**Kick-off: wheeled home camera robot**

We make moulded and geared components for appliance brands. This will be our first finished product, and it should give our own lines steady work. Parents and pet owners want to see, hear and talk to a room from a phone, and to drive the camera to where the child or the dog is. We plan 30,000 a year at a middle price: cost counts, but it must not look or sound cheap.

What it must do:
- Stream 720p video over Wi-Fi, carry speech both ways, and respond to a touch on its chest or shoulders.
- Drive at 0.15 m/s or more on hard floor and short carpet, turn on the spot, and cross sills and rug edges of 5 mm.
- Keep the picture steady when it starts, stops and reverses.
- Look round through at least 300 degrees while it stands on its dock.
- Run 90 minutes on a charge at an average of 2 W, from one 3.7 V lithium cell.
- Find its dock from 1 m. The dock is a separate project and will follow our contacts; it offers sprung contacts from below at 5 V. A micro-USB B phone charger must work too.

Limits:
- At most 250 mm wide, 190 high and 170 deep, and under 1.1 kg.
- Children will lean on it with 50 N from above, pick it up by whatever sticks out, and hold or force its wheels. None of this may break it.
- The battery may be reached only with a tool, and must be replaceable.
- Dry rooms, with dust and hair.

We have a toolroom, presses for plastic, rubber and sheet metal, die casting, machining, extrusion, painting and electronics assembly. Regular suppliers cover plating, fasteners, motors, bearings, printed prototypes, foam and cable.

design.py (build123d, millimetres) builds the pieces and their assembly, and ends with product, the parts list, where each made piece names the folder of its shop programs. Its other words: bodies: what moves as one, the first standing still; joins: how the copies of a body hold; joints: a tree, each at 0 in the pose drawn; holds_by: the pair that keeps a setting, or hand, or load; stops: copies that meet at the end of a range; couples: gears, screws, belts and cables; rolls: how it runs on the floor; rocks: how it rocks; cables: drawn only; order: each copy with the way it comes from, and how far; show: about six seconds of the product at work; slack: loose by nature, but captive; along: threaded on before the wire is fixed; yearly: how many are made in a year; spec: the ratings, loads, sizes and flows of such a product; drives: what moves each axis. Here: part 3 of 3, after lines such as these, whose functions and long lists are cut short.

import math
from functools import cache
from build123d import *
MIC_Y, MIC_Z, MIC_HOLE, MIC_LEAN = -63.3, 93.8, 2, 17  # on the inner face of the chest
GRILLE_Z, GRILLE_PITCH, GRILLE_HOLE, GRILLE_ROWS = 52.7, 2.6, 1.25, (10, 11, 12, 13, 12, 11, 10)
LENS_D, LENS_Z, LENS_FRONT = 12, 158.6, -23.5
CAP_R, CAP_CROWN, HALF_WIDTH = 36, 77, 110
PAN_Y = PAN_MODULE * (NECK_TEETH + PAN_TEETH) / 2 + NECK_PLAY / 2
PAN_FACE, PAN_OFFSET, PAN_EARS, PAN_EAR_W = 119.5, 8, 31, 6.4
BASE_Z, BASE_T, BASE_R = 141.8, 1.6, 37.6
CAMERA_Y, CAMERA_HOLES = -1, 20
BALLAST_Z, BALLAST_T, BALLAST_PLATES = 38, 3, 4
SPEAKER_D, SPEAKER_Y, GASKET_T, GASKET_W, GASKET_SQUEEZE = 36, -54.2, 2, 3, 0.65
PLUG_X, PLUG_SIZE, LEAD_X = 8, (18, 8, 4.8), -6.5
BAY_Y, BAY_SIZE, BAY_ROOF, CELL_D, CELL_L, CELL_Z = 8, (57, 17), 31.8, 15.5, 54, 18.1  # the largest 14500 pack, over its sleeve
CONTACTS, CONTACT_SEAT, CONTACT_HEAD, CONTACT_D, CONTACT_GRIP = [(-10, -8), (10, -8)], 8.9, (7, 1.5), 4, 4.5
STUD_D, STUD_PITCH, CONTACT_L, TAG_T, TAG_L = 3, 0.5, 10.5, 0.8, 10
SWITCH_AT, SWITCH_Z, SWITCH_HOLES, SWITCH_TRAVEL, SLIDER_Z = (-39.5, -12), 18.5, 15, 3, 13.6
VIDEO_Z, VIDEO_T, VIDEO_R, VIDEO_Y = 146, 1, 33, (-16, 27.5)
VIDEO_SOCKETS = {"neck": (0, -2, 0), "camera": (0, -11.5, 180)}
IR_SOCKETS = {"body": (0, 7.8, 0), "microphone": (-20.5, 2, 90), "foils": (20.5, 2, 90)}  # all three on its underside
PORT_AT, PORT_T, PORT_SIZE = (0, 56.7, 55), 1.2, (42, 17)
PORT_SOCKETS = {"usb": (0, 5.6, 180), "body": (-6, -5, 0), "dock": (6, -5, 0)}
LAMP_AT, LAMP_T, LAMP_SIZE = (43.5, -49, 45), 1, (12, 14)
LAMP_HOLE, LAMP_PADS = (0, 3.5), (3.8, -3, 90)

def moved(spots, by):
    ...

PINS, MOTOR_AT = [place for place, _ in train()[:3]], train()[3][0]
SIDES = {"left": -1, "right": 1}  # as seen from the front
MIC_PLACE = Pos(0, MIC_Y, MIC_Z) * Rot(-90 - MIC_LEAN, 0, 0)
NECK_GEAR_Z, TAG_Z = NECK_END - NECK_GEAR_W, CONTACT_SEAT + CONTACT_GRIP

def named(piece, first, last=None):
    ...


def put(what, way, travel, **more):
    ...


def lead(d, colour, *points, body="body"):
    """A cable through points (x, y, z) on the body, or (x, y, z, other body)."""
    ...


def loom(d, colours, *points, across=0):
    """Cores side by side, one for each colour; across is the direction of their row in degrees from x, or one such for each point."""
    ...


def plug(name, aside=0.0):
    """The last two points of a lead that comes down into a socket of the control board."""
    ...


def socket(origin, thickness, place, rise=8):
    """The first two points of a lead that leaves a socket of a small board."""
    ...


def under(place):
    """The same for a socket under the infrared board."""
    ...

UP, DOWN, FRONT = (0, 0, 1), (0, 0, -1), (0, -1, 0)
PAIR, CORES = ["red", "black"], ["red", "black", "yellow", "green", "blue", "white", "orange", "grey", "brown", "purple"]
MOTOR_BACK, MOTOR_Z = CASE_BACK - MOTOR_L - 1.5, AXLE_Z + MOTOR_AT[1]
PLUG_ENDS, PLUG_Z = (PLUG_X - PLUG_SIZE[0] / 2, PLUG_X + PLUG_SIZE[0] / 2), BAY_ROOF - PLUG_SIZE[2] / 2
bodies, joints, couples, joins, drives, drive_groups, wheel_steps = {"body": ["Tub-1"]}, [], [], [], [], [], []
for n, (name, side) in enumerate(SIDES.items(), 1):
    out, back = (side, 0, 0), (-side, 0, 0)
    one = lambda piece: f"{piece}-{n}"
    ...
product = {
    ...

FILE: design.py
    # Rails. VBAT: the protected pack, 3.7 V, behind a 2 A self-resetting fuse. VBUS: micro-USB or dock, 5 V 2 A, of which the TP4056 charger takes 0.6.
    #        VSYS: VBUS through a diode while it is there, else VBAT through a MOSFET; so the charger feeds the cell alone, and ends its charge.
    #        VSW: VSYS through the MOSFET that the slide switch works, which so cuts all drives.
    #        3V0: a regulator on the control board (0.1 A). 3V3: a regulator behind a 3.6 V boost converter on the video board (0.4 A), which holds down to 2.2 V of VSW.
    # Wheel motors: VSW, DRV8833, limited to 0.6 A each, a red and a black lead each. The controller reads both shunts, keeps to the rated torque in reverse, and lets a stalled or resting motor coast.
    # Pan stepper: VSW, 0.12 A, ULN2003, five-core lead. Speaker: MAX98357A on VSW, two-core lead. Lights: VSW, one MOSFET, two-core leads. Inertial sensor: I2C, on the control board.
    # Infrared receiver and emitters, digital microphone, touch foils: infrared board, eight-core lead to the control board.
    # Camera and Wi-Fi: video board, ten-core lead through the neck (VSW, two grounds, serial both ways, I2S to the speaker, PDM from the microphone).
    # The pack is unplugged in its bay. The three looms of the upper shell lie in loops, so that it lifts off far enough to unplug them.
    # The camera's flat cable is locked in its socket while the camera is held above the board; its slack then lies in a loop behind the posts.
    # The charge lead has JST EH plugs, battery, motors and dock PH, the switch ZH and the rest PicoBlade; no two unlike sockets of a board take the same plug.
    # Each lead ends in a keyed plug, which isn't drawn
    "cables": [
        *loom(1.1, CORES[:3], (25.6, BAY_Y, CELL_Z + 7), (23.7, BAY_Y, PLUG_Z - 1.9), (20.6, BAY_Y, PLUG_Z - 0.4), (PLUG_ENDS[1], BAY_Y, PLUG_Z), across=90),
        *loom(1.1, CORES[:3], (PLUG_ENDS[0], BAY_Y, PLUG_Z), (LEAD_X + 2.5, BAY_Y, PLUG_Z + 0.7), (LEAD_X, BAY_Y, PLUG_Z + 3), (LEAD_X - 1.5, BAY_Y, 37), (-12, 10, 43), (-17, 19, 44), (-15, 30, 45), (-15, 35, 52), (-15, 36, 64),
              (-12, 34.5, 73), (-9.5, 28, 73.5), *plug("battery"), across=[90, 90, 90, 90, 70, 10, 0, 0, 0, 0, 0, 0, 0]),
        *loom(1.1, PAIR, *socket(PORT_AT, PORT_T, PORT_SOCKETS["body"], 10), (-4, 48, 75), (0, 37, 78), (2.5, 28.5, 73), *plug("port")),
        *[lead(1, colour, (x, y - TAG_L, TAG_Z + 1.4), (x, y - TAG_L - 4, TAG_Z + 3), (x, y - TAG_L - 6, TAG_Z + 8), (x, y - TAG_L - 3, 28), (x / 2 + 5, -8, 38), (x / 5 + 13, 14, 41), (x / 10 + 16, 30, 44), (x / 10 + 16, 35, 53), (x / 10 + 13, 40, 67), (x / 10 + 8, 48.5, 69.5),
               *socket(PORT_AT, PORT_T, (PORT_SOCKETS["dock"][0] + x / 10, PORT_SOCKETS["dock"][1]))[::-1]) for (x, y), colour in zip(CONTACTS, ("red", "black"))],
        *loom(1.1, ["yellow", "black"], (*SWITCH_AT, SWITCH_Z + 7.7), (-38.5, -14, 33), (-30, -26, 41), (-22, -34.5, 48), (-21.5, -35, 59), (-27, -28, 73), (-34, -18, 73), *plug("switch"), across=90),
        *[cable for name, s in SIDES.items() for cable in (
            lead(1, "red", (s * MOTOR_BACK, s * (MOTOR_AT[0] - 8.5), MOTOR_Z), (s * 26, s * -28, MOTOR_Z + 2.5), (s * 23.5, s * -34, 46), (s * 24, s * -35, 59), (s * 29, s * -29, 72), (s * 34.5, s * -19, 72), *plug(name + " motor", -s)),
            lead(1, "black", (s * MOTOR_BACK, s * (MOTOR_AT[0] + 8.5), MOTOR_Z), (s * 28, s * -12, MOTOR_Z + 4.5), (s * 28, s * -21, 43), (s * 26, s * -33.5, 47), (s * 25.5, s * -35, 59), (s * 30, s * -28, 74), (s * 35, s * -17, 74), *plug(name + " motor", s)),
            *loom(0.8, PAIR, *socket((s * LAMP_AT[0], *LAMP_AT[1:]), LAMP_T, (-LAMP_PADS[0], LAMP_PADS[1]), 6), (s * 36, -46, 64), (s * 28, -36, 72), (s * 25.5, -29, 71), *plug(name + " light")))],
        *loom(0.8, PAIR, (11, SPEAKER_Y + 2.8, GRILLE_Z + 5), (11.5, -48, 60), (12.5, -40, 68), (13.5, -30, 71), *plug("speaker")),

        *loom(0.7, CORES[:8], *under(IR_SOCKETS["body"]), (0, -32, 95), (0, -20, 98), (0, -9, 99), (0, -4, 93), (0, -11, 88), (0, -43, 88), (0, -51, 84), (0, -44, 79.5), (0, -32, 79), (0, -26.8, 74), *plug("chest")),
        *loom(0.7, CORES[:4], (0, MIC_Y + 3.6, MIC_Z - 1.1), (-2, -55, 91.5), (-12, -49, 91.5), (-19, -44, 94), *under(IR_SOCKETS["microphone"])[::-1], across=[0, 20, 60, 90, 90, 90]),
        lead(0.8, "yellow", (29, -53.7, 112), (29, -50, 110), (29, -47, 102), (26, -44.5, 95), (21.5, -43.8, 95.5), *under(moved([IR_SOCKETS["foils"][:2]], (0, -1.2))[0])[::-1]),
        lead(0.8, "yellow", (56, -12, 128.9), (52, -19, 124), (42, -33, 113), (33, -41, 98), (27, -42.5, 93), (21.5, -42.5, 94.5), *under(IR_SOCKETS["foils"])[::-1]),
        lead(0.8, "yellow", (-56, -12, 128.9), (-51, -18, 124), (-32, -27, 117), (0, -28, 112), (14, -30, 101), (19, -35, 93.5), (20.5, -40.3, 94.5), *under(moved([IR_SOCKETS["foils"][:2]], (0, 1.2))[0])[::-1]),
        *loom(0.8, CORES[:5], (0, PAN_Y + PAN_OFFSET + 15, PAN_FACE - 12), (1, 51.5, 104), (4, 52, 96), (10, 44, 92), (16, 20, 93), (19, 2, 92), (19, -4, 86), (19, 3, 80), (19, 20, 79), (19, 26, 74), *plug("pan")),
        *loom(0.7, CORES, (*VIDEO_SOCKETS["neck"][:2], VIDEO_Z, "head"), (0, -0.3, 134, "head"), (0, 0, 120), (-1, 1, 108), (-8, 10, 99), (-17, 28, 96), (-22, 48, 94), (-24, 55, 88), (-24, 48, 82), (-23, 33, 80), (-22, 27, 75), *plug("head")),
        lead(0.3, "orange", (0, CAMERA_Y, LENS_Z + 5), (0, 6, LENS_Z + 5.5), (0, 12.5, LENS_Z + 2), (0, 12, LENS_Z - 4), (0, 5, VIDEO_Z + 5), (0, -2, VIDEO_Z + 2.6), (0, -9, VIDEO_Z + 1.6), body="head"),
        lead(0.9, "black", (13, VIDEO_Y[0] - 6, BASE_Z + BASE_T + 0.3), (15, -19.5, 146.5), (17, -14, 150), (17, 0, 151.5), (14, 12, 152), (7, 14, 150.3), body="head"),
    ],
    "order": [
        {"put": ["Tub-1"]},
        put(["Left light lens-1", "Right light lens-1"], FRONT, 28),
        put(named("Charging contact", 1, 2), DOWN, 14), put(named("Ring terminal", 1, 2), UP, 105), put(named("Contact nut", 1, 2), UP, 105),
        put(["Caster-1", "Caster ball-1"], DOWN, 18), put("Skid-1", DOWN, 18), put("Small screw-11", UP, 105),
        {"group": "switch", "steps": [{"put": ["Switch-1", "Switch knob-1"]}, put("Switch slider-1", DOWN, 8)]},
        put("@switch", UP, 110), put(named("Short screw", 3, 4), UP, 105),
        *[put(plate, UP, 80) for plate in named("Ballast plate", 1, BALLAST_PLATES)], put(named("Ballast screw", 1, 2), UP, 88),
        put(named("Light board", 1, 2) + ["Port board-1"], UP, 75), put(named("Small screw", 7, 10), UP, 80),
        {"group": "speaker", "steps": [{"put": ["Speaker-1"]}, put("Speaker gasket-1", FRONT, 5), put("Speaker duct-1", FRONT, 5)]},
        put("@speaker", UP, 84),
        *drive_groups,
        {"group": "chassis", "steps": [{"put": ["Frame-1"]}, put("@left drive", DOWN, 40), put("@right drive", DOWN, 40), put(named("Frame screw", 5, 8), UP, 12)]},
        put("@chassis", UP, 96), put(named("Frame screw", 1, 4), UP, 86),
        put("Control board-1", UP, 62), put(named("Small screw", 1, 4), UP, 66),
        {"group": "head", "steps": [
            {"put": ["Head base-1"]}, put(["Video board-1", "Antenna-1"], UP, 22), put(named("Short screw", 1, 2), UP, 22), put("Camera module-1", UP, 16), put(named("Case screw", 15, 16), FRONT, 42),
            put("Dome-1", UP, 32), put(named("Case screw", 9, 11), DOWN, 22), put(["Lens-1", "Lens glass-1"], FRONT, 38)]},
        {"group": "pan drive", "steps": [{"put": ["Pan motor-1", "Pan motor shaft-1"]}, put("Pan pinion-1", UP, 8)]},
        {"group": "microphone", "steps": [{"put": ["Microphone boot-1"]}, put("Microphone-1", Plane(MIC_PLACE).z_dir, 6)]},
        {"group": "sensor", "steps": [{"put": ["Infrared board-1"]}, put("Sensor hood-1", UP, 5)]},
        {"group": "top", "steps": [
            {"put": ["Upper shell-1"]}, put("Chest window-1", FRONT, 30), put(named("Shoulder foil", 1, 2), DOWN, 75),
            {"put": ["Chest foil-1"], "path": [[0, 4, 0], [0, 0, -65]]}, put("@microphone", DOWN, 42),
            put("@sensor", DOWN, 65), put(named("Small screw", 5, 6), DOWN, 55),
            put("@head", UP, 16), put("Neck gear-1", DOWN, 72), put(named("Case screw", 12, 14), DOWN, 78), put("@pan drive", DOWN, 72), put(named("Frame screw", 9, 10), DOWN, 68)]},
        put("@top", UP, 55), put(named("Shell screw", 1, 4), DOWN, 112),
        *wheel_steps,
        put(["Battery pad-1", "Battery connector-1"], DOWN, 40), put("Battery-1", DOWN, 30), put("Battery door-1", DOWN, 35), put(named("Small screw", 12, 13), DOWN, 35),
    ],
    "show": [
        {"move": {"roll": 220}, "seconds": 1.6},
        {"move": {"rock": 12}, "seconds": 0.4},
        {"move": {"rock": 0}, "seconds": 0.4},
        {"light": True, "move": {"head pan": 100}, "seconds": 1.1},
        {"move": {"head pan": -100}, "seconds": 1.6},
        {"move": {"head pan": 0, "roll": 0}, "seconds": 1.6},
    ],
    "spec": {"size": [2 * HALF_WIDTH, 150, 170], "grams": 923, "volts": 3.7, "watts": 2, "run_hours": 1.5},
}
